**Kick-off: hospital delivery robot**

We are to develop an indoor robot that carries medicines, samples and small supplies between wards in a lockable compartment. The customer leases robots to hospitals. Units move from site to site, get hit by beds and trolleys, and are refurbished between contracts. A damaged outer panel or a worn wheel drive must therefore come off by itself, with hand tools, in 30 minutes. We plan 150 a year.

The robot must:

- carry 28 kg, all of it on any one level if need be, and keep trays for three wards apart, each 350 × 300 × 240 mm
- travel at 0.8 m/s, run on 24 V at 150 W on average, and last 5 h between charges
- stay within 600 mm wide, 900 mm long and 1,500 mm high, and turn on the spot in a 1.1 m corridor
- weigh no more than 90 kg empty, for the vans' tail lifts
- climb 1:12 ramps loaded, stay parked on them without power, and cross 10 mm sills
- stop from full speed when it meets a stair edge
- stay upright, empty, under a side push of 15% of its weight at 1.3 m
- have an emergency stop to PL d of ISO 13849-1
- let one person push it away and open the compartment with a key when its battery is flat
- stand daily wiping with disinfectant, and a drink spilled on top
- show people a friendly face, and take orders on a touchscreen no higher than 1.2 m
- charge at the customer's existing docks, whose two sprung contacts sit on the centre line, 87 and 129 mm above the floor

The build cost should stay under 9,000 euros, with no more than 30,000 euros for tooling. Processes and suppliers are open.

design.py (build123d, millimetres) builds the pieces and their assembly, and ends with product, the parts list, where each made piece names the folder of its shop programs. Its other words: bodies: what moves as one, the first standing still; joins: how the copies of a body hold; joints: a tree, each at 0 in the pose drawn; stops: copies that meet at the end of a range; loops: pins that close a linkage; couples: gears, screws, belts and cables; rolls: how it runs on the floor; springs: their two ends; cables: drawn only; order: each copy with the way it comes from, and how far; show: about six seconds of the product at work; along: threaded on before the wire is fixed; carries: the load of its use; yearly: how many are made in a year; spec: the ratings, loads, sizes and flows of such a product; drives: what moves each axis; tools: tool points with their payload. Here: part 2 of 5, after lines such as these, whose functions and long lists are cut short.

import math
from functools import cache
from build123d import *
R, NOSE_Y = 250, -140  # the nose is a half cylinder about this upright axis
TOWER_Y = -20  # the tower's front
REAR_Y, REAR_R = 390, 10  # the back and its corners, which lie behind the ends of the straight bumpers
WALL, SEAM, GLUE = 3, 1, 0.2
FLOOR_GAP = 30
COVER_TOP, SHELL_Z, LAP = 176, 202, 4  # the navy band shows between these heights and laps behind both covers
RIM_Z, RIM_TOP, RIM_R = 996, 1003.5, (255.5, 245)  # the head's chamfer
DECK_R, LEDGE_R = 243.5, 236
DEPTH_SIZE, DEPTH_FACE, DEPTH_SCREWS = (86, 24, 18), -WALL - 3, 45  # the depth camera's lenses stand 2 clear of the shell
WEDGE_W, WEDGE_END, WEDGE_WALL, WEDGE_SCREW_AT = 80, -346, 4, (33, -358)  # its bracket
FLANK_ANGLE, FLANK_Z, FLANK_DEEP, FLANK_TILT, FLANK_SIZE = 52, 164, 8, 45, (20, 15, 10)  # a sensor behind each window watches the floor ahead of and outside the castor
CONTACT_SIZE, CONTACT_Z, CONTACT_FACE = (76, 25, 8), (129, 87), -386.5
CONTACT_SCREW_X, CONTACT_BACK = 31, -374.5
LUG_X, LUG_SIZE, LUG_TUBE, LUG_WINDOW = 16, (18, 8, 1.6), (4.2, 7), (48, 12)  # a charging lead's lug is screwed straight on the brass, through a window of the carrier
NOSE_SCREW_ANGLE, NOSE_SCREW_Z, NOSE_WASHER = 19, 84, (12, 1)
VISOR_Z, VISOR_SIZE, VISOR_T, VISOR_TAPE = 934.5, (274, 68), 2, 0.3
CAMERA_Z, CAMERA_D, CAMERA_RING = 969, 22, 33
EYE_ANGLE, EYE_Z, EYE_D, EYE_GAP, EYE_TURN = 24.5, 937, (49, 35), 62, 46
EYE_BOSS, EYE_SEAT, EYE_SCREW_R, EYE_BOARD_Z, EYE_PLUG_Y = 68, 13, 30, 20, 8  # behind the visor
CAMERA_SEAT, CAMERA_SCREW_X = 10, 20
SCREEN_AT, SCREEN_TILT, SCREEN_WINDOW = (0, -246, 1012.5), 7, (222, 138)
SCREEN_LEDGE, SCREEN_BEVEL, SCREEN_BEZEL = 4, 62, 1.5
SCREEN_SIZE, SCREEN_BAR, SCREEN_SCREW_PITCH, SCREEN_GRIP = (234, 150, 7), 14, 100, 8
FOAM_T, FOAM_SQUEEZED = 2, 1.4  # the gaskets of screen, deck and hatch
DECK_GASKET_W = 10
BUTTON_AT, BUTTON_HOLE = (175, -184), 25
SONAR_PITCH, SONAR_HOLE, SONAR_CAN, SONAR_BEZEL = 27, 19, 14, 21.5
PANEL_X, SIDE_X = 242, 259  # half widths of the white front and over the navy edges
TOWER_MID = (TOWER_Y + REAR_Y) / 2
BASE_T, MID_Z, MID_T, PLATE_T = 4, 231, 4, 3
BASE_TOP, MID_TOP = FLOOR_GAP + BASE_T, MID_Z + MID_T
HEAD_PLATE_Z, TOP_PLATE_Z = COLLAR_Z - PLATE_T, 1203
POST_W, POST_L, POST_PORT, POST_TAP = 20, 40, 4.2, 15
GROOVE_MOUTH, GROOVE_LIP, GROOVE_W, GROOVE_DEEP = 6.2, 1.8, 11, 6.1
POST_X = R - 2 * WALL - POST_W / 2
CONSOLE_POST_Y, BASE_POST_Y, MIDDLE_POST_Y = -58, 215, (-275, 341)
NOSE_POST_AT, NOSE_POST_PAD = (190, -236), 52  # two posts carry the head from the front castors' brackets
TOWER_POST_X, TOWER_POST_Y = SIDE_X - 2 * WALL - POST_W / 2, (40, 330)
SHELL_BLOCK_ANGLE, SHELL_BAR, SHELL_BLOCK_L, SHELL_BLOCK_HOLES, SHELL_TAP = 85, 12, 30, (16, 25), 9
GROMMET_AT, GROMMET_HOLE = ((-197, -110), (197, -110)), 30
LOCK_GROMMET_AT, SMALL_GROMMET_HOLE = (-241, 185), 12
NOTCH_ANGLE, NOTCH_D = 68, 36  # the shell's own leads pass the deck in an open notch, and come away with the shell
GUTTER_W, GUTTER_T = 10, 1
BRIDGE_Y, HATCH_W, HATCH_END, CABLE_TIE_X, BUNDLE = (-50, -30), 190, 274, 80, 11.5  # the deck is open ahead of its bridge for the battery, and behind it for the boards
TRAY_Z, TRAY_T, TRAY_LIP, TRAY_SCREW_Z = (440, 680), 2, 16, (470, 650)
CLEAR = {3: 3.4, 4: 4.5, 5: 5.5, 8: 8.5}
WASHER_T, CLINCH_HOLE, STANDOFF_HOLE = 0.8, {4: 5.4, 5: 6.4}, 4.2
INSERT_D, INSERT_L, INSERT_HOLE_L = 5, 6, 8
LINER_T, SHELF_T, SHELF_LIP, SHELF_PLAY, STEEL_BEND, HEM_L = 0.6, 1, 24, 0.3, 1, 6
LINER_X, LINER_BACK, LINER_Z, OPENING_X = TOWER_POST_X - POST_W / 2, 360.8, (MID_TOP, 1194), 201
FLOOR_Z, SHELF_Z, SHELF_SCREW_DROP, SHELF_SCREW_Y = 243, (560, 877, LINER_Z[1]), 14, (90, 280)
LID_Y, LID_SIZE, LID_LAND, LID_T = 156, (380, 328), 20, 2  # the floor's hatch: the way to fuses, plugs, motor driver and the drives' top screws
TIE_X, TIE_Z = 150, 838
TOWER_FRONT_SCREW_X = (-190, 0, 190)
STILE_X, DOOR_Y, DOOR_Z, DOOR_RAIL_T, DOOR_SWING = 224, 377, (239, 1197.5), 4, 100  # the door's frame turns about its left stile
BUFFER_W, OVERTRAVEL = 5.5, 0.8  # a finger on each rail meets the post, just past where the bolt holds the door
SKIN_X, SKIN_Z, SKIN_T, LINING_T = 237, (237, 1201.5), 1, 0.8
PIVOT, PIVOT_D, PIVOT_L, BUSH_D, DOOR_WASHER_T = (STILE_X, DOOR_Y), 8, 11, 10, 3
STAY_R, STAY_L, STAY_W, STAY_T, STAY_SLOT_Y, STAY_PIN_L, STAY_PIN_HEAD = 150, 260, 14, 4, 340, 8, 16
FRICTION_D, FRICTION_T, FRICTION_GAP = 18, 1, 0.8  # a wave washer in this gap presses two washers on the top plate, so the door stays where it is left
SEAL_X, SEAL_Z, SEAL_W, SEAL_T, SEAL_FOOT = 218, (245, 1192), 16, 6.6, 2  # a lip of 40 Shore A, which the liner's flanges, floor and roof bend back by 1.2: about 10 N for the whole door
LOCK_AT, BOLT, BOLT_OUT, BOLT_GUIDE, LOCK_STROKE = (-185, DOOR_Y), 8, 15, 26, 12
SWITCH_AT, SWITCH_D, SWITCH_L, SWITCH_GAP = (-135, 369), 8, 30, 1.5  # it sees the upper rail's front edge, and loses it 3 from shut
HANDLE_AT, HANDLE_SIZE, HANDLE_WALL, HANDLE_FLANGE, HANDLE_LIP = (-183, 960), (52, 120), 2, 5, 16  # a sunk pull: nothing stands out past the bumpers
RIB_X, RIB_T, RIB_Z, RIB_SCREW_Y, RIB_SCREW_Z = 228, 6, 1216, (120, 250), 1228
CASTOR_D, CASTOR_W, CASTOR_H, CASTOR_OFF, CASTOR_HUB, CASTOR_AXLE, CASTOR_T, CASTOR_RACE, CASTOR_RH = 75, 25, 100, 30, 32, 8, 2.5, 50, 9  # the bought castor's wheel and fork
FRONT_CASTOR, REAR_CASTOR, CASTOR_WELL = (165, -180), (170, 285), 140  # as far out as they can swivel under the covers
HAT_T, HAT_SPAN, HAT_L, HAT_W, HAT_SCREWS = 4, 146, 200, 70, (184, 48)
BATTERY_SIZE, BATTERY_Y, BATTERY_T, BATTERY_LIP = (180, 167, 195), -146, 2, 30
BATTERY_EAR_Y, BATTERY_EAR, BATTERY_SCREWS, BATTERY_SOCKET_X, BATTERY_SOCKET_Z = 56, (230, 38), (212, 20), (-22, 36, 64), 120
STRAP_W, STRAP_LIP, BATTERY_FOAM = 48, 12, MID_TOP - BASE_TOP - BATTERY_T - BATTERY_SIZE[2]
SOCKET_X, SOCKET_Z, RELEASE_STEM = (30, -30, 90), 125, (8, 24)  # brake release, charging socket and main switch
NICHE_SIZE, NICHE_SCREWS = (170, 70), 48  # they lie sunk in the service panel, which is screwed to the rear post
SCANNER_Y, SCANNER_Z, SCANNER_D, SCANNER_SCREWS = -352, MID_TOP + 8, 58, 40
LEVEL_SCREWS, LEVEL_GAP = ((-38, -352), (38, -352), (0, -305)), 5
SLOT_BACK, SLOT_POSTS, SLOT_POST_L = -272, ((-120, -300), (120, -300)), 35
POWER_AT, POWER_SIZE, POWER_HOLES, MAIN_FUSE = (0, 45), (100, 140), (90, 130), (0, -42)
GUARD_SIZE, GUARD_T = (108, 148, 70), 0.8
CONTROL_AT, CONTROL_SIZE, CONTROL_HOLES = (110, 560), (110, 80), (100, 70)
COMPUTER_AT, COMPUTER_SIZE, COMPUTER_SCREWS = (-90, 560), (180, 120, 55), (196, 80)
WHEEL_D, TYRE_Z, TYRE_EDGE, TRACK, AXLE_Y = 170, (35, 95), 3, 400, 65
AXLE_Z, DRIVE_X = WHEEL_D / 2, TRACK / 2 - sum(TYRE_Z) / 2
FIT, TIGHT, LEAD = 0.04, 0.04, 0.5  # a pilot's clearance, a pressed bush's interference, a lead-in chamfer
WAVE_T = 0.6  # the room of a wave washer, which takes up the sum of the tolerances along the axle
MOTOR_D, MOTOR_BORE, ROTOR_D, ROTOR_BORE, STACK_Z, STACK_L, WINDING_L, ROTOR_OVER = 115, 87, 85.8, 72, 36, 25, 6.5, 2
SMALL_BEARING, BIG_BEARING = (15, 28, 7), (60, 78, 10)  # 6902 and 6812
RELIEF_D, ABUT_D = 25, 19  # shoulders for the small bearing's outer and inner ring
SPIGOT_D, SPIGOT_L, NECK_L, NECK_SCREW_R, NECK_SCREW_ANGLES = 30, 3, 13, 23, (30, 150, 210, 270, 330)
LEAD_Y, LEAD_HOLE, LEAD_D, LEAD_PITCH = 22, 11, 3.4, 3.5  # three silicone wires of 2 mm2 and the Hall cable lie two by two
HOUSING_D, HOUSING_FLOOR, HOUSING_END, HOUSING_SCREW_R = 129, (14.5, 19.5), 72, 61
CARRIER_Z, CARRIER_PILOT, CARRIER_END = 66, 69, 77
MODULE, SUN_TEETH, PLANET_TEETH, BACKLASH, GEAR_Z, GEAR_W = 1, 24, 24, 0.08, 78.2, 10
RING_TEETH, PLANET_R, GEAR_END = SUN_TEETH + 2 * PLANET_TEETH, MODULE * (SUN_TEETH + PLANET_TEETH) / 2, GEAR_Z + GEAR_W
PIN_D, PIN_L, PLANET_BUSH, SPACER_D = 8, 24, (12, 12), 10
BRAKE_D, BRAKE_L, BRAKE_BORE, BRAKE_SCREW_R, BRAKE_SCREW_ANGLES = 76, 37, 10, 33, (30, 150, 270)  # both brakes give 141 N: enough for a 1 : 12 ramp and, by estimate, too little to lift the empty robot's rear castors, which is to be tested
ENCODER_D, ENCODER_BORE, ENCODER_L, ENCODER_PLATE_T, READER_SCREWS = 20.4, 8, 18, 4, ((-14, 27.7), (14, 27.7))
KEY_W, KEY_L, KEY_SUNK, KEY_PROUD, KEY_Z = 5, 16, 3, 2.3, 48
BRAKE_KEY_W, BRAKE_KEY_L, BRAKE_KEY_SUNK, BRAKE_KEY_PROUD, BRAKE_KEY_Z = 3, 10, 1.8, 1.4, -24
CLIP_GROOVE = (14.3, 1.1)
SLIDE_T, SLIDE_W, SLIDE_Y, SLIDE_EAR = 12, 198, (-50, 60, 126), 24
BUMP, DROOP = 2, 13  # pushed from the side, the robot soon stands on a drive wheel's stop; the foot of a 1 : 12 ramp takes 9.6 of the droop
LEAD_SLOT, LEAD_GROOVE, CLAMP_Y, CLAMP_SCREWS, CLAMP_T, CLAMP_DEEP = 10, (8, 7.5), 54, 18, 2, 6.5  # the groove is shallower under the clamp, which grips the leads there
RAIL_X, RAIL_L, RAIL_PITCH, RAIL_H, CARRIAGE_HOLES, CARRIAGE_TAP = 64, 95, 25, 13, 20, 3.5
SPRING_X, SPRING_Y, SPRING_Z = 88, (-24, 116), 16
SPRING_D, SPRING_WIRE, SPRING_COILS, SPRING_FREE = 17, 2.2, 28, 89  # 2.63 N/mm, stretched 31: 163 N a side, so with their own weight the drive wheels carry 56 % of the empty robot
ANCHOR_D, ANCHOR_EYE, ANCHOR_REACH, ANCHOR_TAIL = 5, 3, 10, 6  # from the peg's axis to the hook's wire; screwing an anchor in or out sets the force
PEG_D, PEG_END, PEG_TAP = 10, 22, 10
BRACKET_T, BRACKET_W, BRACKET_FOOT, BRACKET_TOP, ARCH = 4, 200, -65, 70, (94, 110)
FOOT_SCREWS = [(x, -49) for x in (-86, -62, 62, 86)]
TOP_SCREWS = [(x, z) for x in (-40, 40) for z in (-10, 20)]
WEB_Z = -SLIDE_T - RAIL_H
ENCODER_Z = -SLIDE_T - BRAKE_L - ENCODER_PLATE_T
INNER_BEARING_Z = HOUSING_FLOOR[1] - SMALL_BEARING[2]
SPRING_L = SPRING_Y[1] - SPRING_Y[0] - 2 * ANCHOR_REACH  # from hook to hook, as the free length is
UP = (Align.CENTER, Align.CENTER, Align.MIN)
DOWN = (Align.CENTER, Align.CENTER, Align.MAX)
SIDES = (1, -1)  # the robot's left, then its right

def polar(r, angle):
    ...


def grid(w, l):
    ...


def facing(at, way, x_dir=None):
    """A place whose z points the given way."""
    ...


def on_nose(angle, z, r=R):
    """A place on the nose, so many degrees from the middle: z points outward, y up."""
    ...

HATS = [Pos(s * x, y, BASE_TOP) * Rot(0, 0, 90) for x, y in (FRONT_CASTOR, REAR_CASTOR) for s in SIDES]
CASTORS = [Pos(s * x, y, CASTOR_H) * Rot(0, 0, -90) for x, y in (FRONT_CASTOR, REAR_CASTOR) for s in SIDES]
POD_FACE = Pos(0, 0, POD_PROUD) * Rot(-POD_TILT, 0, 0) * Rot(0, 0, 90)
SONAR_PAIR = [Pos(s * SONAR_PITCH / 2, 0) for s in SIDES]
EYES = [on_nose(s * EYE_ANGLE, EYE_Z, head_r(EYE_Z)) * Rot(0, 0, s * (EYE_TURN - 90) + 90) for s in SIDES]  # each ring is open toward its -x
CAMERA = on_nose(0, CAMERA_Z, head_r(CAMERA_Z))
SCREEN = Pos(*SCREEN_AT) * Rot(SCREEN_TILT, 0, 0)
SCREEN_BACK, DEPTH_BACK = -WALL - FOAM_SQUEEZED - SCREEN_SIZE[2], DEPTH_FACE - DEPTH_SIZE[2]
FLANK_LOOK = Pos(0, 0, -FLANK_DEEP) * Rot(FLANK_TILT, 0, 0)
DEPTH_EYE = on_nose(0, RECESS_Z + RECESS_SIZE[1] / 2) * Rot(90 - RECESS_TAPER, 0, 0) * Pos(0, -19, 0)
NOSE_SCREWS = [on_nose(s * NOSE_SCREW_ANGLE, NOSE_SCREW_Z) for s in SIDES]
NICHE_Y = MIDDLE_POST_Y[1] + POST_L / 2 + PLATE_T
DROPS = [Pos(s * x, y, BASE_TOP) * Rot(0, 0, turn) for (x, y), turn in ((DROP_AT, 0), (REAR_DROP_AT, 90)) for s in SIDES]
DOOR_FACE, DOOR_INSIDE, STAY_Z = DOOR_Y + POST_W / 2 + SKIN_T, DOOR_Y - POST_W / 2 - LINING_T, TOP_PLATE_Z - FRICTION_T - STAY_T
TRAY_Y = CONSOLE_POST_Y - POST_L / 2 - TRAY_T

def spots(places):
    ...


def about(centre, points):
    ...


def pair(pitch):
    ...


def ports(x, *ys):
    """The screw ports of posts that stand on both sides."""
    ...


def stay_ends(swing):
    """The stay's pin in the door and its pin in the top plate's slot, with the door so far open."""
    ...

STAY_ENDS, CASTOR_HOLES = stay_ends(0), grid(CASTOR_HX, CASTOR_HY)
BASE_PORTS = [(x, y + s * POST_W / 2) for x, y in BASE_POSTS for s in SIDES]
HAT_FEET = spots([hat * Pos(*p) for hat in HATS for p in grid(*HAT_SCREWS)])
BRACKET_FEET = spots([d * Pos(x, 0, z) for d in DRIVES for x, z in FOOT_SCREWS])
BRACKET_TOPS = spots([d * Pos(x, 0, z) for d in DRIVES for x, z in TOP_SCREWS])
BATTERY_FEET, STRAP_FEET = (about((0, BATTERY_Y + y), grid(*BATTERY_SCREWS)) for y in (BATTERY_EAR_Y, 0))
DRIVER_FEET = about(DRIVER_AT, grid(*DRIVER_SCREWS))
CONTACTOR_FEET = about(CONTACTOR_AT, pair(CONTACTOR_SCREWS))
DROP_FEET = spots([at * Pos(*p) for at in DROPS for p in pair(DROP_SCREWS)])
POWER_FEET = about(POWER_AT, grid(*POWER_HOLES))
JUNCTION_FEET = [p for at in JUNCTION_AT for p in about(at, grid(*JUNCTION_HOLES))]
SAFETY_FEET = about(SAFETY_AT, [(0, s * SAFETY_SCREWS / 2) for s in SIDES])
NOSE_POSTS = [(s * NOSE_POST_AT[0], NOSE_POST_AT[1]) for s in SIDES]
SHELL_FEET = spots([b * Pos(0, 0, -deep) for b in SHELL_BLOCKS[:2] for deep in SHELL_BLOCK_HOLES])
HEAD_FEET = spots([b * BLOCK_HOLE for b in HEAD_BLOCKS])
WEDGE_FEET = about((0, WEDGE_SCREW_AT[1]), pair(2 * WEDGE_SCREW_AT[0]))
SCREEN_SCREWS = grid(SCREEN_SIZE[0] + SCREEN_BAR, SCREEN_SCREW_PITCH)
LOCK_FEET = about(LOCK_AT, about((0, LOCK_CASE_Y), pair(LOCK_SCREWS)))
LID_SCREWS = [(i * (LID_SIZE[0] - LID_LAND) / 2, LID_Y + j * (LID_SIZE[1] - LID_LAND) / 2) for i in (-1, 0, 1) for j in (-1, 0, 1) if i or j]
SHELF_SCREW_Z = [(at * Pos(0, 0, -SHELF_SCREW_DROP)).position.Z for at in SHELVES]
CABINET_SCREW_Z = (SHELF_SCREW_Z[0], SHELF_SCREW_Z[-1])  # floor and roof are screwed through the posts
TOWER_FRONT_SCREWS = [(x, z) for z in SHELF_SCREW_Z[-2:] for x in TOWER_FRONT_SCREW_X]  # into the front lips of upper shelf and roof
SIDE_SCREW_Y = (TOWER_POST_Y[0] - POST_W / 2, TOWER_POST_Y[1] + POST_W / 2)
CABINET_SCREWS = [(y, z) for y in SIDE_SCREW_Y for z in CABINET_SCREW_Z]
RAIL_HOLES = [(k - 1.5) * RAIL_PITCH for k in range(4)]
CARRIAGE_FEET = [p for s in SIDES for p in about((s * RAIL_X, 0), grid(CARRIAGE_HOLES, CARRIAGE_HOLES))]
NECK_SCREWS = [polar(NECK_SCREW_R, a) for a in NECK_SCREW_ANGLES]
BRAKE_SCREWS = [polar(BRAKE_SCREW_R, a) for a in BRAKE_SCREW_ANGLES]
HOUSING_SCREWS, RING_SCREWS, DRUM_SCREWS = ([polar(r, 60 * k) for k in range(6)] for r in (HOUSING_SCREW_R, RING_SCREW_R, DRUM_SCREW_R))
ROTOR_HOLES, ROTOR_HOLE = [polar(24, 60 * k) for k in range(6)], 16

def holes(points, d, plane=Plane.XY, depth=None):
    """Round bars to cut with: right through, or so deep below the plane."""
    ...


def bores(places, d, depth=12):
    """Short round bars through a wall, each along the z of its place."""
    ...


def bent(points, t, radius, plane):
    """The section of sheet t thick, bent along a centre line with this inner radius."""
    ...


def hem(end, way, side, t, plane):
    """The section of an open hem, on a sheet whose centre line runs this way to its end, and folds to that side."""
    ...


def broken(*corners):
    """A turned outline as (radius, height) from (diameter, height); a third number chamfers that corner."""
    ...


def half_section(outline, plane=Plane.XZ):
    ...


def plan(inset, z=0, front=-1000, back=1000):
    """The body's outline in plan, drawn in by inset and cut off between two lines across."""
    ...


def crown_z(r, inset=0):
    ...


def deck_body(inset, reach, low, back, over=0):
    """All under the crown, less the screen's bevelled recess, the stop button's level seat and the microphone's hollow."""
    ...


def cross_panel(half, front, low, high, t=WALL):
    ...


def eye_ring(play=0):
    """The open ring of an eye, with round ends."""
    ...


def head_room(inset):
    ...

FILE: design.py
def make_visor_carrier():
    with BuildPart() as carrier:
        with BuildSketch(Plane(on_nose(0, VISOR_Z + 6, RIM_R[0]))):
            RectangleRounded(VISOR_SIZE[0] + 20, VISOR_SIZE[1] + 20, 20)
        extrude(amount=-R / 3)
        add(head_room(WALL + 2.5), mode=Mode.SUBTRACT)
        with Locations(*EYES):
            Cylinder(EYE_BOSS / 2, EYE_SEAT, align=DOWN)
        with Locations(CAMERA):
            Box(2 * CAMERA_SCREW_X + 10, 28, CAMERA_SEAT + 2, align=DOWN)
        add(head_room(WALL), mode=Mode.INTERSECT)
        add(bores(EYES, EYE_D[0] + 2, EYE_BOARD_Z) + bores([CAMERA], CAMERA_D), mode=Mode.SUBTRACT)
        add(bores([eye * Pos(0, s * EYE_SCREW_R) for eye in EYES for s in SIDES] + [CAMERA * Pos(s * CAMERA_SCREW_X, 0) for s in SIDES], 1.75, EYE_BOARD_Z), mode=Mode.SUBTRACT)
    return carrier.part


def make_eye_diffuser():
    with BuildPart() as diffuser:
        with BuildSketch(Plane.XY.offset(-EYE_BOARD_Z)):
            Circle(EYE_BOSS / 2)
        extrude(amount=EYE_BOARD_Z - EYE_SEAT)
        with Locations((0, 0, -EYE_BOARD_Z)):
            Cylinder(EYE_SCREW_R - 4, EYE_BOARD_Z - EYE_SEAT - 1.5, align=UP, mode=Mode.SUBTRACT)  # room for the lamps
        extrude(Pos(0, 0, -EYE_SEAT) * eye_ring(), EYE_SEAT - 1, dir=(0, 0, 1))
        add(holes([(0, s * EYE_SCREW_R) for s in SIDES], 2.5), mode=Mode.SUBTRACT)
    return diffuser.part


def make_sonar_pod():
    with BuildPart() as pod:
        with BuildSketch(Plane(POD_FACE)):
            SlotOverall(SONAR_PITCH + 24, 25)
        extrude(amount=-16, taper=-25)
        with Locations(Pos(0, 0, -R) * Rot(90, 0, 0)):
            Cylinder(R, 100, mode=Mode.SUBTRACT)
        with BuildSketch(Plane(POD_FACE * Pos(0, 0, -6))):
            RectangleRounded(SONAR_PITCH + 21, SONAR_HOLE, 3)
        extrude(amount=-16, mode=Mode.SUBTRACT)
        add(bores([POD_FACE * at for at in SONAR_PAIR], SONAR_HOLE), mode=Mode.SUBTRACT)
    return pod.part


def make_flank_seat():  # it aims a flank sensor at the floor
    w, h, _ = FLANK_SIZE
    with BuildPart() as seat:
        with BuildSketch():
            with Locations((0, -4)):
                RectangleRounded(w + 8, 20, 2)
        extrude(amount=-20)
        with Locations(Pos(0, 0, WALL - R) * Rot(90, 0, 0)):
            Cylinder(R - WALL, 100, mode=Mode.INTERSECT)
        with Locations(FLANK_LOOK):
            Box(w + 2 * GLUE, h + 2 * GLUE, 30, align=DOWN, mode=Mode.SUBTRACT)
            Box(w - 3, h - 7, 30, align=UP, mode=Mode.SUBTRACT)
    return seat.part


def make_screen_carrier():  # bonded under the deck's bevel; the screen is clamped in it, and comes out again
    w, l, _ = SCREEN_SIZE
    back = Plane(SCREEN * Pos(0, 0, SCREEN_BACK))
    with BuildPart() as carrier:
        with BuildSketch(back):
            RectangleRounded(w + 2 * SCREEN_BAR, l + 2 * SCREEN_BAR, SCREEN_BAR + 4)
            RectangleRounded(w + 0.8, l + 0.8, 4, mode=Mode.SUBTRACT)
            with Locations((0, l / 2)):  # open for the rear microphone and the screen's cable
                Rectangle(w / 3, 4 * SCREEN_BAR, mode=Mode.SUBTRACT)
        extrude(amount=30)
        add(deck_body(WALL + GLUE, DECK_R, RIM_Z - 20, 0), mode=Mode.INTERSECT)
        add(holes(SCREEN_SCREWS, INSERT_D, back.offset(INSERT_HOLE_L), INSERT_HOLE_L), mode=Mode.SUBTRACT)
    return carrier.part


def make_camera_bracket():  # it hangs the depth camera from the head plate
    back = Plane(DEPTH_EYE * Pos(0, 0, DEPTH_BACK))
    low, high = (back.from_local_coords((0, s * DEPTH_SIZE[1] / 2)) for s in (-1, 1))
    with BuildPart() as bracket:
        extrude(half_section([(low.Y, low.Z), (high.Y, high.Z), (high.Y, HEAD_PLATE_Z), (WEDGE_END, HEAD_PLATE_Z), (WEDGE_END, low.Z)], Plane.YZ), WEDGE_W / 2, both=True)
        add(holes(pair(DEPTH_SCREWS), CLEAR[3], back), mode=Mode.SUBTRACT)
        add(holes(pair(DEPTH_SCREWS), 7, back.offset(-WEDGE_WALL), 30), mode=Mode.SUBTRACT)
        add(holes(WEDGE_FEET, INSERT_D, Plane.XY.offset(HEAD_PLATE_Z), INSERT_HOLE_L), mode=Mode.SUBTRACT)
    return bracket.part


CONTACT_SCREWS = [(s * CONTACT_SCREW_X, z) for z in CONTACT_Z for s in SIDES]


def make_contact_carrier():
    with BuildPart() as carrier:
        with BuildSketch(Plane(on_nose(0, NOSE_SCREW_Z))):
            RectangleRounded(184, 24, 6)
        extrude(amount=-40)
        with Locations((0, NOSE_Y, 0)):
            Cylinder(R - WALL - 8, 2 * COVER_TOP, mode=Mode.SUBTRACT)
        with BuildSketch(Plane.XZ.offset(-CONTACT_BACK)):
            with Locations((0, sum(CONTACT_Z) / 2)):
                RectangleRounded(CONTACT_SIZE[0] + 14, CONTACT_Z[0] - CONTACT_Z[1] + CONTACT_SIZE[1] + 12, 6)
        extrude(amount=20)
        with Locations((0, NOSE_Y, 0)):
            Cylinder(R - WALL, 2 * COVER_TOP, mode=Mode.INTERSECT)
        with BuildSketch(Plane.XZ.offset(-CONTACT_FACE - CONTACT_SIZE[2])):
            with Locations(*[(0, z) for z in CONTACT_Z]):
                RectangleRounded(CONTACT_SIZE[0] + 0.6, CONTACT_SIZE[1] + 0.6, 4.3)
        extrude(amount=20, mode=Mode.SUBTRACT)
        with BuildSketch(Plane.XZ.offset(-CONTACT_BACK)):
            with Locations(*[(0, z) for z in CONTACT_Z]):
                RectangleRounded(*LUG_WINDOW, 3)
        extrude(amount=20, mode=Mode.SUBTRACT)
        add(holes(CONTACT_SCREWS, CLEAR[3], Plane.XZ) + bores(NOSE_SCREWS, INSERT_D, 14), mode=Mode.SUBTRACT)
    return carrier.part


CONTACT_TAP = 4.8


def make_charge_contact():
    with BuildPart() as contact:
        with BuildSketch():
            RectangleRounded(*CONTACT_SIZE[:2], 4)
        extrude(amount=-CONTACT_SIZE[2])
        add(holes(pair(2 * CONTACT_SCREW_X), 3, depth=CONTACT_TAP) + holes([(LUG_X, 0)], 4, depth=CONTACT_TAP), mode=Mode.SUBTRACT)  # from behind
    return contact.part


# ---- Small fittings, cut flat
def make_screen_gasket():  # its inner edge shows as a dark line round the screen
    with BuildPart() as gasket:
        with BuildSketch():
            RectangleRounded(*SCREEN_SIZE[:2], 4)
            RectangleRounded(*[side - 2 * SCREEN_BEZEL for side in SCREEN_WINDOW], 1, mode=Mode.SUBTRACT)
        extrude(amount=-FOAM_T)
    return gasket.part


def make_deck_gasket():  # self-adhesive closed-cell foam on the tower's front, which the deck's rear edge squeezes
    with BuildPart() as gasket:
        with BuildSketch(Plane.XZ.offset(-TOWER_Y)):
            with BuildLine():
                upper, lower = ([(x, crown_z(x, inset)) for x in (-PANEL_X, 0, PANEL_X)] for inset in (0, DECK_GASKET_W))
                ThreePointArc(*upper)
                ThreePointArc(*lower)
                for end in (0, -1):
                    Line(upper[end], lower[end])
            make_face()
        extrude(amount=FOAM_T)
    return gasket.part


def make_screen_clamp():
    with BuildPart() as clamp:
        with BuildSketch():
            with Locations((SCREEN_BAR / 2, 0)):
                RectangleRounded(SCREEN_BAR + SCREEN_GRIP, SCREEN_SCREW_PITCH + 20, 3, align=(Align.MAX, Align.CENTER))
        extrude(amount=-CLAMP_T)
        add(holes([(0, s * SCREEN_SCREW_PITCH / 2) for s in SIDES], CLEAR[4]), mode=Mode.SUBTRACT)
    return clamp.part


# ---- Frame
BASE_TAPS = {4: HAT_FEET + BATTERY_FEET + DRIVER_FEET + CONTACTOR_FEET, 3: DROP_FEET + POWER_FEET}


def make_base_plate():
    with BuildPart() as plate:
        with BuildSketch(Plane.XY.offset(FLOOR_GAP)) as outline:
            add(plan(WALL + 1))
            with BuildSketch(mode=Mode.PRIVATE) as well:  # for the brake, the sliding plate and the wheel
                for start, end, length in ((DRIVE_X + ENCODER_Z - 8, R, 64), (DRIVE_X + WEB_Z + 1, DRIVE_X + 5, SLIDE_W + 6), (DRIVE_X, R + 10, WHEEL_D - 6)):
                    with Locations(((start + end) / 2, AXLE_Y), (-(start + end) / 2, AXLE_Y)):
                        RectangleRounded(end - start, length, 5)
            add(well.sketch, mode=Mode.SUBTRACT)
            with Locations(*spots(CASTORS)):
                Circle(CASTOR_WELL / 2, mode=Mode.SUBTRACT)
            with Locations(*spots(DROPS)):
                Circle(7, mode=Mode.SUBTRACT)
            with Locations((0, BATTERY_Y)):  # lightening, closed by the battery's tray
                RectangleRounded(BATTERY_SIZE[0] - 60, BATTERY_SIZE[1] - 35, 15, mode=Mode.SUBTRACT)
        extrude(amount=BASE_T)
        add(holes(ports(POST_X, CONSOLE_POST_Y) + BASE_PORTS, CLEAR[5]) + holes(BRACKET_FEET, CLEAR[4]), mode=Mode.SUBTRACT)
        for d, points in BASE_TAPS.items():
            add(holes(points, d), mode=Mode.SUBTRACT)
    return plate.part


def make_castor_bracket():
    leg, low, high = (HAT_SPAN + HAT_T) / 2, HAT_T / 2, CASTOR_H - BASE_TOP + HAT_T / 2
    with BuildPart() as hat:
        extrude(bent([(-HAT_L / 2, low), (-leg, low), (-leg, high), (leg, high), (leg, low), (HAT_L / 2, low)], HAT_T, HAT_T, Plane.XZ), HAT_W / 2, both=True)
        add(holes(grid(*HAT_SCREWS), CLEAR[4]) + holes(CASTOR_HOLES, CLEAR[8]), mode=Mode.SUBTRACT)
        add(holes(spots([at.inverse() * Pos(*p) for at, p in zip(HATS, NOSE_POSTS)]), CLEAR[5]), mode=Mode.SUBTRACT)  # for a nose post, left or right
    return hat.part


def make_battery_tray():
    t, bend = BATTERY_T, 2 * BATTERY_T + 1
    x, y = ((side + 1 + t) / 2 for side in BATTERY_SIZE[:2])
    with BuildPart() as tray:
        extrude(bent([(-y, BATTERY_LIP), (-y, t / 2), (y, t / 2), (y, BATTERY_LIP)], t, t, Plane.YZ), x - bend, both=True)
        extrude(bent([(-x, BATTERY_LIP), (-x, t / 2), (x, t / 2), (x, BATTERY_LIP)], t, t, Plane.XZ), y - 2 * bend, dir=(0, -1, 0))
        with BuildSketch():
            with Locations((0, BATTERY_EAR_Y)):
                RectangleRounded(*BATTERY_EAR, 3)
        extrude(amount=t)
        add(holes(about((0, BATTERY_EAR_Y), grid(*BATTERY_SCREWS)), CLEAR[4]), mode=Mode.SUBTRACT)
    return tray.part


def make_battery_strap():  # it lies across the middle deck's opening
    t, y = BATTERY_T, (STRAP_W - BATTERY_T) / 2
    with BuildPart() as strap:
        extrude(bent([(-y, STRAP_LIP), (-y, t / 2), (y, t / 2), (y, STRAP_LIP)], t, t, Plane.YZ), BATTERY_EAR[0] / 2, both=True)
        add(holes(grid(*BATTERY_SCREWS), CLEAR[4]), mode=Mode.SUBTRACT)
    return strap.part


def make_battery_pad():  # foam, which the strap squeezes by a third
    with BuildPart() as pad:
        with BuildSketch():
            RectangleRounded(BATTERY_SIZE[0] - 20, STRAP_W - 10, 3)
        extrude(amount=1.5 * BATTERY_FOAM)
    return pad.part


def make_splash_guard():  # a tub round the power board, against what tyres and castors throw up
    t, high = GUARD_T, GUARD_SIZE[2]
    x, y = ((side - t) / 2 for side in GUARD_SIZE[:2])
    with BuildPart() as guard:
        for half, other, plane in ((x, y, Plane.XZ), (y, x, Plane.YZ)):
            extrude(bent([(-half, high), (-half, t / 2), (half, t / 2), (half, high)], t, STEEL_BEND, plane), other - t / 2 - STEEL_BEND - 0.5, both=True)
        add(holes(grid(*POWER_HOLES), CLEAR[3]), mode=Mode.SUBTRACT)
    return guard.part


def make_service_panel():  # a folded niche behind the rear cover's opening; it leads the release knob's pull into the post
    t, deep = PLATE_T, REAR_Y - WALL - 0.5 - NICHE_Y
    x, y = ((side + t) / 2 for side in NICHE_SIZE)
    with BuildPart() as panel:
        for half, other, plane in ((x, y, Plane.XZ), (y, x, Plane.YZ)):
            extrude(bent([(-half, deep), (-half, -t / 2), (half, -t / 2), (half, deep)], t, t, plane), other - 1.5 * t - 0.5, both=True)
        add(holes([(at - SOCKET_X[0], 0) for at in SOCKET_X], BUTTON_HOLE) + holes([(-SOCKET_X[0], s * NICHE_SCREWS / 2) for s in SIDES], CLEAR[4]), mode=Mode.SUBTRACT)
    return panel.part


def make_gutter():  # a channel, sealed to the liner's foot, that leads drips past the deck's opening and off its sides
    with BuildPart() as gutter:
        with BuildSketch(Plane.YZ):
            Rectangle(GUTTER_W, GUTTER_W, align=(Align.CENTER, Align.MIN))
            with Locations((0, GUTTER_T)):
                Rectangle(GUTTER_W - 2 * GUTTER_T, GUTTER_W, align=(Align.CENTER, Align.MIN), mode=Mode.SUBTRACT)
        extrude(amount=PANEL_X, both=True)
    return gutter.part


def post_section(ports):
    """T-slot profile, slot 6: 20 x 40 with two screw ports, 20 x 20 with one."""
    m, w, lip, deep = GROOVE_MOUTH / 2, GROOVE_W / 2, GROOVE_LIP, GROOVE_DEEP
    groove = [(-m, 1), (-m, -lip), (-w, -lip), (-w, -3.2), (-2.6, -deep), (2.6, -deep), (w, -3.2), (w, -lip), (m, -lip), (m, 1)]
    long = POST_W * len(ports)
    with BuildSketch() as section:
        RectangleRounded(POST_W, long, 1.5)
        with Locations(*[Pos(s * POST_W / 2, y) * Rot(0, 0, -90 * s) for s in SIDES for _, y in ports], *[Pos(0, s * long / 2) * Rot(0, 0, 90 - 90 * s) for s in SIDES]):
            Polygon(*groove, align=None, mode=Mode.SUBTRACT)
        if len(ports) > 1:
            Polygon((-8, -2.7), (-6.4, -2.7), (-3, -6.1), (3, -6.1), (6.4, -2.7), (8, -2.7), (8, 2.7), (6.4, 2.7), (3, 6.1), (-3, 6.1), (-6.4, 2.7), (-8, 2.7), align=None, mode=Mode.SUBTRACT)
        with Locations(*ports):
            Circle(POST_PORT / 2, mode=Mode.SUBTRACT)
    return section.sketch


POST_PORTS, STILE_PORTS = [(0, s * POST_W / 2) for s in SIDES], [(0, 0)]


def post(length, ports=POST_PORTS):
    with BuildPart() as part:
        extrude(post_section(ports), length)
        for z in (POST_TAP, length):
            add(holes(ports, 5, Plane.XY.offset(z), POST_TAP), mode=Mode.SUBTRACT)
    return part.part


def make_base_post():
    return post(MID_Z - BASE_TOP)


def make_console_post():
    return post(HEAD_PLATE_Z - BASE_TOP)


def make_nose_post():
    return post(HEAD_PLATE_Z - CASTOR_H - HAT_T, STILE_PORTS)


TOWER_POST_HOLES = [(-POST_W / 2, z - MID_TOP) for z in CABINET_SCREW_Z]


def make_tower_post():
    with BuildPart() as part:
        add(post(TOP_PLATE_Z - MID_TOP))
        add(holes(TOWER_POST_HOLES, CLEAR[5], Plane.YZ), mode=Mode.SUBTRACT)
    return part.part

def make_middle_deck():
    with BuildPart() as deck:
        with BuildSketch(Plane.XY.offset(MID_Z)):
            add(plan(WALL + 3.5, back=CONSOLE_POST_Y))
            with Locations((0, CONSOLE_POST_Y)):
                Rectangle(2 * (PANEL_X - 1), REAR_Y - WALL - 0.5 - CONSOLE_POST_Y, align=(Align.CENTER, Align.MIN))
            with Locations((0, TOWER_MID)):
                RectangleRounded(2 * TOWER_POST_X + POST_W - 1, TOWER_POST_Y[1] - TOWER_POST_Y[0] + POST_L + 4, 2)
            with Locations(*[(s * (POST_X + POST_W / 2), CONSOLE_POST_Y) for s in SIDES]):
                Rectangle(2 * POST_W + 0.6, POST_L + 0.6, mode=Mode.SUBTRACT)
            with Locations(*NOSE_POSTS):
                RectangleRounded(POST_W + 1, POST_W + 1, 1, mode=Mode.SUBTRACT)
            with Locations(*spots([on_nose(NOTCH_ANGLE, 0)])):
                Circle(NOTCH_D / 2, mode=Mode.SUBTRACT)
            with Locations((0, BRIDGE_Y[1])):  # under the cabinet's hatch: the way to the power board and the motor driver
                RectangleRounded(HATCH_W, HATCH_END - BRIDGE_Y[1], 10, align=(Align.CENTER, Align.MIN), mode=Mode.SUBTRACT)
            with Locations((0, BRIDGE_Y[0])):  # the battery lifts out here, and air rises to the fan
                RectangleRounded(BATTERY_SIZE[0] + 12, BATTERY_SIZE[1] + 20, 8, align=(Align.CENTER, Align.MAX), mode=Mode.SUBTRACT)
        extrude(amount=MID_T)
        add(holes(BASE_PORTS + ports(TOWER_POST_X, *TOWER_POST_Y), CLEAR[5]) + holes(BRACKET_TOPS + SHELL_FEET, CLEAR[4]), mode=Mode.SUBTRACT)
        add(holes(GROMMET_AT, GROMMET_HOLE) + holes([LOCK_GROMMET_AT], SMALL_GROMMET_HOLE) + holes([PIVOT], BUSH_D) + holes([*LEVEL_SCREWS, *SLOT_POSTS, *STRAP_FEET], 4), mode=Mode.SUBTRACT)
        add(holes(JUNCTION_FEET, 3), mode=Mode.SUBTRACT)
    return deck.part


def make_head_plate():
    t, back = PLATE_T, TOWER_Y + WALL
    with BuildPart() as plate:
        with BuildSketch(Plane.XY.offset(HEAD_PLATE_Z)):
            add(plan(WALL + 0.5, back=back - 2 * t))
            add(plan(40, back=CONSOLE_POST_Y - 10), mode=Mode.SUBTRACT)
            with Locations(*NOSE_POSTS):
                Circle(NOSE_POST_PAD / 2)
        extrude(amount=t)
        extrude(bent([(back - 4 * t, HEAD_PLATE_Z + t / 2), (back - t / 2, HEAD_PLATE_Z + t / 2), (back - t / 2, TIE_Z - 10)], t, t, Plane.YZ), TIE_X + 40, both=True)
        add(holes(ports(POST_X, CONSOLE_POST_Y) + NOSE_POSTS, CLEAR[5]) + holes(HEAD_FEET + SHELL_FEET + WEDGE_FEET, CLEAR[4]), mode=Mode.SUBTRACT)
        add(holes([(s * TIE_X, TIE_Z) for s in SIDES], 3, Plane.XZ), mode=Mode.SUBTRACT)
    return plate.part


def make_shell_block():  # the shell's screw goes into its end
    with BuildPart() as block:
        Box(SHELL_BAR, SHELL_BAR, SHELL_BLOCK_L, align=DOWN)
        add(holes([(0, 0)], 4, depth=SHELL_TAP) + holes([(0, -deep) for deep in SHELL_BLOCK_HOLES], 4, Plane.XZ), mode=Mode.SUBTRACT)
    return block.part


def make_board_tray():
    t, y = TRAY_T, TRAY_Y + TRAY_T / 2
    with BuildPart() as tray:
        extrude(bent([(y + TRAY_LIP, TRAY_Z[0]), (y, TRAY_Z[0]), (y, TRAY_Z[1]), (y + TRAY_LIP, TRAY_Z[1])], t, t, Plane.YZ), POST_X - POST_W / 2 - 2, both=True)
        with BuildSketch(Plane.XZ.offset(-TRAY_Y)):
            with Locations((0, sum(TRAY_Z) / 2)):
                RectangleRounded(2 * POST_X + POST_W - 2, TRAY_Z[1] - TRAY_Z[0] - 16, 3)
        extrude(amount=-t)
        add(holes([(s * POST_X, z) for s in SIDES for z in TRAY_SCREW_Z], CLEAR[4], Plane.XZ), mode=Mode.SUBTRACT)
        add(holes(about(COMPUTER_AT, grid(*COMPUTER_SCREWS)) + SAFETY_FEET, CLINCH_HOLE[4], Plane.XZ) + holes(about(CONTROL_AT, grid(*CONTROL_HOLES)), STANDOFF_HOLE, Plane.XZ), mode=Mode.SUBTRACT)
    return tray.part


def make_scanner_plate():
    with BuildPart() as plate:
        with BuildSketch():
            with Locations((0, SCANNER_Y + 15)):
                RectangleRounded(92, 80, 8)
        extrude(amount=PLATE_T)
        add(holes(LEVEL_SCREWS, CLEAR[4]) + holes(about((0, SCANNER_Y), pair(SCANNER_SCREWS)), CLEAR[3]), mode=Mode.SUBTRACT)
    return plate.part


LEVEL_RUBBER = 6


def make_levelling_washer():  # rubber: its screw squeezes it until the scan is level
    with BuildPart() as washer:
        with BuildSketch():
            Circle(7)
            Circle(CLEAR[4] / 2, mode=Mode.SUBTRACT)
        extrude(amount=LEVEL_RUBBER)
    return washer.part


# ---- Cabinet
def make_liner():  # it stands on the middle deck; its flanges end in hems
    t, high = LINER_T, LINER_Z[1] - LINER_Z[0]
    x, front, back, foot = LINER_X - t / 2, TOWER_Y + WALL + t / 2, LINER_BACK - t / 2, Plane.XY.offset(LINER_Z[0])
    with BuildPart() as liner:
        extrude(bent([(-OPENING_X - 2 * t, back), (-x, back), (-x, front), (x, front), (x, back), (OPENING_X + 2 * t, back)], t, STEEL_BEND, foot), high, dir=(0, 0, 1))
        for s in SIDES:
            extrude(hem((s * OPENING_X, back), (-s, 0), (0, -1), t, foot), high, dir=(0, 0, 1))
        with BuildSketch(Plane.YZ):  # over the heads of the deck's screws
            with Locations((BASE_POST_Y, LINER_Z[0])):
                RectangleRounded(POST_L, 10, 2)
        extrude(amount=R, both=True, mode=Mode.SUBTRACT)
        add(holes([(y, z) for y in SHELF_SCREW_Y for z in SHELF_SCREW_Z], CLEAR[4], Plane.YZ) + holes(CABINET_SCREWS, CLEAR[5], Plane.YZ), mode=Mode.SUBTRACT)
        add(holes([(s * TIE_X, TIE_Z) for s in SIDES], CLEAR[3], Plane.XZ) + holes(TOWER_FRONT_SCREWS, CLEAR[4], Plane.XZ), mode=Mode.SUBTRACT)
    return liner.part


def shelf_pan(flush):  # its rear lip ends in a hem
    t, bend = SHELF_T, SHELF_T / 2 + STEEL_BEND + 1
    x, front = LINER_X - LINER_T - t / 2, TOWER_Y + WALL + LINER_T + SHELF_PLAY + t / 2
    back, lip_x = (LINER_BACK - t / 2, OPENING_X - 0.5) if flush else (LINER_BACK - 4 * LINER_T - SHELF_PLAY - t / 2, x - bend)
    with BuildPart() as pan:
        extrude(bent([(-x, -SHELF_LIP), (-x, -t / 2), (x, -t / 2), (x, -SHELF_LIP)], t, STEEL_BEND, Plane.XZ.offset(-front - bend)), back - front - 2 * bend, dir=(0, 1, 0))
        extrude(bent([(front, -SHELF_LIP), (front, -t / 2), (back, -t / 2), (back, 2 * t - SHELF_LIP)], t, STEEL_BEND, Plane.YZ), x - bend, both=True)
        if flush:
            with Locations(*[(s * R, back - bend) for s in SIDES]):  # the rear lip lies flush between the liner's flanges, for the door's seal
                Box(2 * (R - lip_x), SHELF_LIP, 3 * SHELF_LIP, align=(Align.CENTER, Align.MIN, Align.CENTER), mode=Mode.SUBTRACT)
        extrude(hem((back, -SHELF_LIP), (0, -1), (-1, 0), t, Plane.YZ), lip_x, both=True)
        add(holes([(y, -SHELF_SCREW_DROP) for y in SHELF_SCREW_Y], CLINCH_HOLE[4], Plane.YZ), mode=Mode.SUBTRACT)
    return pan.part


def front_lip_holes():  # for the nuts that hold the tower's front panel
    return holes([(x, -SHELF_SCREW_DROP) for x in TOWER_FRONT_SCREW_X], CLINCH_HOLE[4], Plane.XZ.offset(-TOWER_Y), 10)


def make_shelf():  # its rear lip runs from side to side, ahead of the liner's hems; both shelves are alike, but only the upper one gets nuts in its front lip
    with BuildPart() as shelf:
        add(shelf_pan(flush=False))
        add(front_lip_holes(), mode=Mode.SUBTRACT)
    return shelf.part


def end_pan():  # the shape that floor and roof share
    with BuildPart() as pan:
        add(shelf_pan(flush=True))
        add(holes([(y, -SHELF_SCREW_DROP) for y in SIDE_SCREW_Y], CLINCH_HOLE[5], Plane.YZ), mode=Mode.SUBTRACT)
    return pan.part


def make_roof():  # a shelf in aluminium, as it carries nothing; sealant closes the seams of floor and roof
    with BuildPart() as roof:
        add(end_pan())
        add(front_lip_holes(), mode=Mode.SUBTRACT)
    return roof.part


def lid_outline(inset=0):
    with BuildSketch() as outline:
        with Locations((0, LID_Y)):
            RectangleRounded(*[side - 2 * inset for side in LID_SIZE], 10)
    return outline.sketch


def make_floor():  # the roof's shape in stainless steel, with the hatch
    with BuildPart() as floor:
        add(end_pan())
        extrude(lid_outline(LID_LAND), -SHELF_T, mode=Mode.SUBTRACT)
        add(holes(LID_SCREWS, CLINCH_HOLE[4]), mode=Mode.SUBTRACT)
    return floor.part


def make_hatch_lid():  # it passes through the door's opening
    with BuildPart() as lid:
        extrude(lid_outline(), LID_T)
        add(holes(LID_SCREWS, CLEAR[4]), mode=Mode.SUBTRACT)
    return lid.part


def make_hatch_gasket():  # self-adhesive closed-cell foam
    with BuildPart() as gasket:
        extrude(lid_outline() - lid_outline(LID_LAND), -FOAM_T)
        add(holes(LID_SCREWS, CLEAR[4]), mode=Mode.SUBTRACT)
    return gasket.part


RIB_SCREWS = [(y, RIB_SCREW_Z) for y in RIB_SCREW_Y]
STAY_HOLE = PIVOT_D + 0.2


def make_top_plate():
    t, front, back = PLATE_T, TOWER_Y + WALL + 0.5, REAR_Y - WALL - 0.5
    x, z = RIB_X - t / 2, TOP_PLATE_Z + t / 2
    shut, wide_open = STAY_ENDS[1][0] - 3, stay_ends(DOOR_SWING)[1][0] - 0.2
    with BuildPart() as plate:
        with BuildSketch(Plane.XY.offset(TOP_PLATE_Z)):
            with Locations((0, (front + back) / 2)):
                RectangleRounded(2 * (RIB_X - 2 * t), back - front, 3)
            with Locations(*[(0, y) for y in TOWER_POST_Y]):
                RectangleRounded(2 * TOWER_POST_X + POST_W - 1, POST_L, 2)
            with Locations((0, back)):
                RectangleRounded(2 * SKIN_X, POST_L + 6, 3, align=(Align.CENTER, Align.MAX))
            with Locations(((shut + wide_open) / 2, STAY_SLOT_Y)):  # the stay's pin runs here; the slot's end stops the open door
                SlotCenterToCenter(wide_open - shut, PIVOT_D + 0.4, mode=Mode.SUBTRACT)
            with Locations(LOCK_AT):
                RectangleRounded(BOLT + 1, BOLT + 1, 0.5, mode=Mode.SUBTRACT)
        extrude(amount=t)
        extrude(bent([(-x, RIB_SCREW_Z + 10), (-x, z), (x, z), (x, RIB_SCREW_Z + 10)], t, t, Plane.XZ.offset(-TOWER_MID)), (RIB_SCREW_Y[1] - RIB_SCREW_Y[0]) / 2 + 20, both=True)
        with BuildSketch(Plane.XY.offset(TOP_PLATE_Z)):
            with Locations((0, TOWER_MID - 20)):
                RectangleRounded(340, 270, 30)
        extrude(amount=t, mode=Mode.SUBTRACT)
        add(holes(ports(TOWER_POST_X, *TOWER_POST_Y), CLEAR[5]) + holes([PIVOT], BUSH_D) + holes(RIB_SCREWS, CLINCH_HOLE[4], Plane.YZ) + holes(LOCK_FEET, 3) + holes([SWITCH_AT], SWITCH_D), mode=Mode.SUBTRACT)
    return plate.part


# ---- Door: two skins bonded on a frame make a box that doesn't twist on its seal
STILE_Z = (DOOR_Z[0] + DOOR_RAIL_T, DOOR_Z[1] - DOOR_RAIL_T)
STILES = about((0, DOOR_Y), pair(2 * STILE_X))


def make_door_stile():
    return post(STILE_Z[1] - STILE_Z[0], STILE_PORTS)


def make_door_rail():  # in the lower one, the openings drain the door
    with BuildPart() as rail:
        with BuildSketch():
            with Locations((0, DOOR_Y)):
                RectangleRounded(2 * STILE_X + POST_W, POST_W, 1.5)
            with Locations((-LINER_X - 0.5, DOOR_Y)):
                RectangleRounded(BUFFER_W, DOOR_Y - TOWER_POST_Y[1] - POST_L / 2 - OVERTRAVEL, 2, align=Align.MAX)
            with Locations((-STILE_X, DOOR_Y - POST_W / 2)):
                Rectangle(LINER_X + 0.5 + BUFFER_W / 2 - STILE_X, POST_W / 2, align=(Align.MAX, Align.MIN))
            with Locations((LOCK_AT[0], DOOR_Y + 0.4)):  # the bolt's keep; the seal presses its front edge on the bolt
                RectangleRounded(BOLT + 4, BOLT + 1.2, 0.5, mode=Mode.SUBTRACT)
        extrude(amount=DOOR_RAIL_T)
        add(holes(STILES, CLEAR[5]) + holes(STAY_ENDS[:1], STAY_HOLE), mode=Mode.SUBTRACT)
    return rail.part


def door_sheet(half, front, heights, t, corner):
    with BuildPart() as sheet:
        add(cross_panel(half, front, *heights, t))
        fillet(sheet.edges().filter_by(Axis.Y), corner)
    return sheet.part


def make_door_skin():
    with BuildPart() as skin:
        add(door_sheet(SKIN_X, DOOR_FACE - SKIN_T, SKIN_Z, SKIN_T, 6))
        with BuildSketch(Plane.XZ.offset(-DOOR_FACE)):
            with Locations(HANDLE_AT):
                RectangleRounded(*[side + 0.8 for side in HANDLE_SIZE], 8)
        extrude(amount=SKIN_T, mode=Mode.SUBTRACT)
    return skin.part


def make_door_lining():
    return door_sheet(LINER_X, DOOR_INSIDE, DOOR_Z, LINING_T, 2)


SEAL_SECTION = [(0, 0), (SEAL_FOOT, 0), (SEAL_T, SEAL_W - 4.5), (SEAL_T, SEAL_W - 3), (SEAL_T - 1.4, SEAL_W - 3), (SEAL_FOOT, 5.6), (SEAL_FOOT, SEAL_W), (0, SEAL_W)]  # from the door, and from its outer edge inward


def seal_strip(length):  # self-adhesive, mitred at both ends
    with BuildPart() as strip:
        extrude(half_section(SEAL_SECTION, Plane.XY), length / 2, both=True)
        extrude(half_section([(0, -length / 2), (length / 2, 0), (0, length / 2)], Plane.YZ), SEAL_T, both=True, mode=Mode.INTERSECT)
    return strip.part


def make_door_seal():
    return seal_strip(SEAL_Z[1] - SEAL_Z[0])


def make_cross_seal():
    return seal_strip(2 * SEAL_X)


JOURNAL_D = PIVOT_D - 0.06
DOOR_PIN = broken((CLEAR[5], 0), (JOURNAL_D, 0, 0.3), (JOURNAL_D, PIVOT_L, 0.3), (CLEAR[5], PIVOT_L))
STAY_JOURNAL = PLATE_T + 2 * FRICTION_T + FRICTION_GAP
STAY_PIN = broken((CLEAR[4], 0), (JOURNAL_D, 0, 0.3), (JOURNAL_D, STAY_JOURNAL), (STAY_PIN_HEAD, STAY_JOURNAL), (STAY_PIN_HEAD, STAY_PIN_L, 0.3), (CLEAR[4], STAY_PIN_L))


def make_door_pin():  # it draws out through its bush, which frees the door
    with BuildPart() as pin:
        revolve(half_section(DOOR_PIN), Axis.Z)
    return pin.part


def pivot_washer(d, t):
    with BuildPart() as washer:
        with BuildSketch():
            Circle(d / 2)
            Circle(PIVOT_D / 2 + 0.2, mode=Mode.SUBTRACT)
        extrude(amount=t)
    return washer.part


def make_door_washer():
    return pivot_washer(16, DOOR_WASHER_T)


def make_friction_washer():
    return pivot_washer(FRICTION_D, FRICTION_T)


def make_stay():
    with BuildPart() as stay:
        with BuildSketch():
            with Locations((STAY_L / 2, 0)):
                SlotCenterToCenter(STAY_L, STAY_W)
        extrude(amount=STAY_T)
        add(holes([(0, 0), (STAY_L, 0)], 4), mode=Mode.SUBTRACT)
    return stay.part


def make_stay_pin():
    with BuildPart() as pin:
        revolve(half_section(STAY_PIN), Axis.Z)
    return pin.part


def make_handle():  # a cup through the door's skin, bonded to skin and lining; the fingers hook behind its lip
    (w, h), t, deep = HANDLE_SIZE, HANDLE_WALL, POST_W + SKIN_T
    with BuildPart() as handle:
        with BuildSketch():
            RectangleRounded(w + 2 * HANDLE_FLANGE, h + 2 * HANDLE_FLANGE, 8 + HANDLE_FLANGE)
        extrude(amount=t)
        with BuildSketch():
            RectangleRounded(w, h, 8)
        extrude(amount=-deep)
        with BuildSketch():
            RectangleRounded(w - 2 * t, h - 2 * t, 8 - t)
        extrude(amount=t - deep, mode=Mode.SUBTRACT)
        with BuildSketch():
            with Locations((HANDLE_LIP / 2, 0)):
                RectangleRounded(w - 2 * t - HANDLE_LIP, h - 2 * t, 8 - t)
        extrude(amount=t, mode=Mode.SUBTRACT)
        fillet(handle.edges().group_by(Axis.Z)[-1], t / 2)
    return handle.part


# ---- Hub drive and suspension
def make_drive_bracket():
    t = BRACKET_T
    web, low, high = WEB_Z - t / 2, BASE_TOP - AXLE_Z + t / 2, MID_Z - AXLE_Z - t / 2
    with BuildPart() as bracket:
        extrude(bent([(low, BRACKET_FOOT), (low, web), (high, web), (high, BRACKET_TOP)], t, t, Plane.YZ), BRACKET_W / 2, both=True)
        with BuildSketch(Plane.XY.offset(WEB_Z)):  # the arch that brake and leads move in
            RectangleRounded(ARCH[0], 2 * ARCH[1], 20)
        extrude(amount=BRACKET_FOOT, mode=Mode.SUBTRACT)
        add(holes(CARRIAGE_FEET, CLEAR[3]) + holes([(s * SPRING_X, SPRING_Y[0]) for s in SIDES], CLEAR[5]), mode=Mode.SUBTRACT)
        add(holes(FOOT_SCREWS + TOP_SCREWS, 4, Plane.XZ), mode=Mode.SUBTRACT)
    return bracket.part


SLIDE_TAPS = {3: [(s * RAIL_X, y) for s in SIDES for y in RAIL_HOLES] + about((0, CLAMP_Y), pair(CLAMP_SCREWS)), 4: BRAKE_SCREWS}
NECK_SINK = (10, 5.5)
STOP_SLOT = PEG_D + 0.6
GROOVE_Y = (LEAD_Y + LEAD_SLOT, CLAMP_Y - 10.5)  # its deep part lies under the brake's flange


def slide_outline():
    low, waist, high = SLIDE_Y
    with BuildSketch() as outline:
        with Locations((0, (low + high) / 2)):
            RectangleRounded(SLIDE_W, high - low, 8)
        with Locations((0, waist)):
            RectangleRounded(SLIDE_W - 2 * SLIDE_EAR, 2 * high, 12, align=(Align.CENTER, Align.MIN), mode=Mode.SUBTRACT)
    return outline.sketch


def stop_slots():
    """The stop pegs end the travel in these."""
    with BuildSketch() as slots:
        with Locations(*about((0, SPRING_Y[0] + (DROOP - BUMP) / 2), pair(2 * SPRING_X))):
            SlotOverall(BUMP + DROOP + PEG_D, STOP_SLOT, rotation=90)
    return slots.sketch


def make_slide_plate():
    inner = Plane.XY.offset(-SLIDE_T)
    with BuildPart() as plate:
        extrude(slide_outline(), -SLIDE_T)
        with BuildSketch():
            Circle(SPIGOT_D / 2)
            with Locations((0, LEAD_Y + LEAD_SLOT / 2)):
                SlotCenterToCenter(LEAD_SLOT, LEAD_HOLE, rotation=90)
            add(stop_slots())
        extrude(amount=-SLIDE_T, mode=Mode.SUBTRACT)
        for end, deep in ((SLIDE_Y[1], CLAMP_DEEP), (GROOVE_Y[1], LEAD_GROOVE[1])):  # the groove for the motor's leads
            with BuildSketch(inner):
                with Locations((0, (GROOVE_Y[0] + end) / 2)):
                    SlotCenterToCenter(end - GROOVE_Y[0], LEAD_GROOVE[0], rotation=90)
            extrude(amount=deep, mode=Mode.SUBTRACT)
        add(holes(NECK_SCREWS, CLEAR[5]) + holes(NECK_SCREWS, NECK_SINK[0], inner.offset(NECK_SINK[1]), NECK_SINK[1]), mode=Mode.SUBTRACT)
        add(holes([(s * SPRING_X, SPRING_Y[1]) for s in SIDES], CLEAR[5]), mode=Mode.SUBTRACT)
        for d, points in SLIDE_TAPS.items():
            add(holes(points, d), mode=Mode.SUBTRACT)
    return plate.part


def make_lead_clamp():
    with BuildPart() as clamp:
        with BuildSketch():
            SlotCenterToCenter(CLAMP_SCREWS, 11)
        extrude(amount=CLAMP_T)
        add(holes(pair(CLAMP_SCREWS), CLEAR[3]), mode=Mode.SUBTRACT)
    return clamp.part


def peg_outline(foot):
    return broken((0, foot), (PEG_D, foot, 0.3), (PEG_D, PEG_END, LEAD), (0, PEG_END))


def peg(foot):
    with BuildPart() as part:
        revolve(half_section(peg_outline(foot)), Axis.Z)
        add(holes([(0, SPRING_Z)], ANCHOR_D, Plane.XZ), mode=Mode.SUBTRACT)  # tapped for the spring's anchor
        add(holes([(0, 0)], 5, Plane.XY.offset(foot + PEG_TAP), PEG_TAP), mode=Mode.SUBTRACT)
    return part.part


def make_stop_peg():
    return peg(WEB_Z)


def make_spring_peg():
    return peg(0)


def make_spring():
    with BuildPart() as spring:
        Cylinder(SPRING_D / 2, SPRING_L, align=UP)
        Cylinder(SPRING_D / 2 - SPRING_WIRE, SPRING_L, align=UP, mode=Mode.SUBTRACT)
    return spring.part


BORE, RACE, WIDE = SMALL_BEARING
HOUSING = broken((RELIEF_D, -SPIGOT_L), (SPIGOT_D - FIT, -SPIGOT_L, LEAD), (SPIGOT_D - FIT, 0), (BIG_BEARING[0] - FIT, 0, LEAD), (BIG_BEARING[0] - FIT, NECK_L), (BIG_BEARING[0] + 4, NECK_L),
                 (BIG_BEARING[0] + 4, HOUSING_FLOOR[0]), (HOUSING_D, HOUSING_FLOOR[0], 1), (HOUSING_D, HOUSING_END, LEAD), (MOTOR_D + FIT, HOUSING_END, LEAD), (MOTOR_D + FIT, STACK_Z), (MOTOR_D - 3.5, STACK_Z),
                 (MOTOR_D - 3.5, HOUSING_FLOOR[1]), (RACE, HOUSING_FLOOR[1], LEAD), (RACE, INNER_BEARING_Z - WAVE_T), (RELIEF_D, INNER_BEARING_Z - WAVE_T))
NECK_TAP, RIM_TAP = 11.5, 7


def make_motor_housing():  # its neck is the wheel's fixed axle
    with BuildPart() as housing:
        revolve(half_section(HOUSING), Axis.Z)
        add(holes(NECK_SCREWS, 5, Plane.XY.offset(NECK_TAP), NECK_TAP) + holes(HOUSING_SCREWS, 3, Plane.XY.offset(HOUSING_END), RIM_TAP), mode=Mode.SUBTRACT)
        add(holes([(0, LEAD_Y)], LEAD_HOLE), mode=Mode.SUBTRACT)
    return housing.part


ROTOR_Z = (STACK_Z - ROTOR_OVER, STACK_Z + STACK_L + ROTOR_OVER)
ROTOR_HUB = broken((BORE, HOUSING_FLOOR[1], 0.3), (ABUT_D, HOUSING_FLOOR[1]), (ABUT_D, HOUSING_FLOOR[1] + 1), (RELIEF_D, HOUSING_FLOOR[1] + 1), (RELIEF_D, ROTOR_Z[0]), (ROTOR_BORE - 0.03, ROTOR_Z[0], LEAD),
                   (ROTOR_BORE - 0.03, ROTOR_Z[1]), (ROTOR_BORE + 4, ROTOR_Z[1]), (ROTOR_BORE + 4, CARRIER_Z - 1), (ABUT_D, CARRIER_Z - 1), (ABUT_D, CARRIER_Z), (BORE, CARRIER_Z, 0.3))


def make_rotor_hub():
    with BuildPart() as hub:
        revolve(half_section(ROTOR_HUB), Axis.Z)
        add(holes(ROTOR_HOLES, ROTOR_HOLE), mode=Mode.SUBTRACT)
        Box(BORE / 2 + KEY_PROUD, KEY_W, CARRIER_Z, align=(Align.MIN, Align.CENTER, Align.MIN), mode=Mode.SUBTRACT)
    return hub.part


def flank(teeth, r, thin):
    """Half the angle of an involute tooth at radius r, 20 degrees of pressure."""
    pitch, involute = MODULE * teeth / 2, lambda a: math.tan(a) - a
    base = pitch * math.cos(math.radians(20))
    return math.degrees((math.pi * MODULE / 2 - thin) / (2 * pitch) + involute(math.radians(20)) - involute(math.acos(min(base / r, 1))))


def spur(teeth, z):
    pitch, step = MODULE * teeth / 2, 360 / teeth
    root, radii = pitch - 1.25 * MODULE, (pitch - 0.75 * MODULE, pitch + 0.1 * MODULE, pitch + MODULE)
    foot = flank(teeth, root, BACKLASH) + 1
    with BuildSketch(Plane.XY.offset(z)) as gear:
        with BuildLine():
            for a in (k * step for k in range(teeth)):
                rise, fall = ([polar(r, a + s * flank(teeth, r, BACKLASH)) for r in radii] for s in (-1, 1))
                ThreePointArc(*rise)
                Line(rise[-1], fall[-1])
                ThreePointArc(*fall)
                Polyline(fall[0], polar(root, a + foot), polar(root, a + step - foot), polar(radii[0], a + step - flank(teeth, radii[0], BACKLASH)))
        make_face()
    return gear.sketch


SHAFT_END = ENCODER_Z - ENCODER_L - 0.7
SUN_D = MODULE * (SUN_TEETH + 2)
SHAFT = broken((0, SHAFT_END), (ENCODER_BORE, SHAFT_END, LEAD), (ENCODER_BORE, ENCODER_Z), (BRAKE_BORE, ENCODER_Z, LEAD), (BRAKE_BORE, INNER_BEARING_Z - 8), (BORE, INNER_BEARING_Z - 3),
               (BORE, CARRIER_Z + WIDE), (ABUT_D, CARRIER_Z + WIDE), (ABUT_D, GEAR_Z), (SUN_D, GEAR_Z), (SUN_D, GEAR_END), (0, GEAR_END))
KEYS = [(BORE, KEY_W, KEY_L, KEY_SUNK, KEY_Z), (BRAKE_BORE, BRAKE_KEY_W, BRAKE_KEY_L, BRAKE_KEY_SUNK, BRAKE_KEY_Z)]
KEYWAYS = [facing((d / 2 - sunk, 0, z), (1, 0, 0), (0, 0, 1)) for d, _, _, sunk, z in KEYS]


def make_rotor_shaft():  # the sun gear is cut on its end
    with BuildPart() as shaft:
        revolve(half_section(SHAFT), Axis.Z)
        with Locations((0, 0, GEAR_Z)):
            Cylinder(SUN_D, GEAR_W, align=UP, mode=Mode.SUBTRACT)
        extrude(spur(SUN_TEETH, GEAR_Z), GEAR_W, dir=(0, 0, 1))
        with Locations((0, 0, INNER_BEARING_Z)):
            Cylinder(BORE, CLIP_GROOVE[1], align=DOWN, mode=Mode.SUBTRACT)
            Cylinder(CLIP_GROOVE[0] / 2, CLIP_GROOVE[1], align=DOWN)
        for at, (_, w, length, _, _) in zip(KEYWAYS, KEYS):
            with BuildSketch(Plane(at)):
                SlotOverall(length, w)
            extrude(amount=w, mode=Mode.SUBTRACT)
    return shaft.part


PLANET = broken((PLANET_BUSH[0], 0, 0.3), (MODULE * (PLANET_TEETH + 2), 0, LEAD), (MODULE * (PLANET_TEETH + 2), GEAR_W, LEAD), (PLANET_BUSH[0], GEAR_W, 0.3))
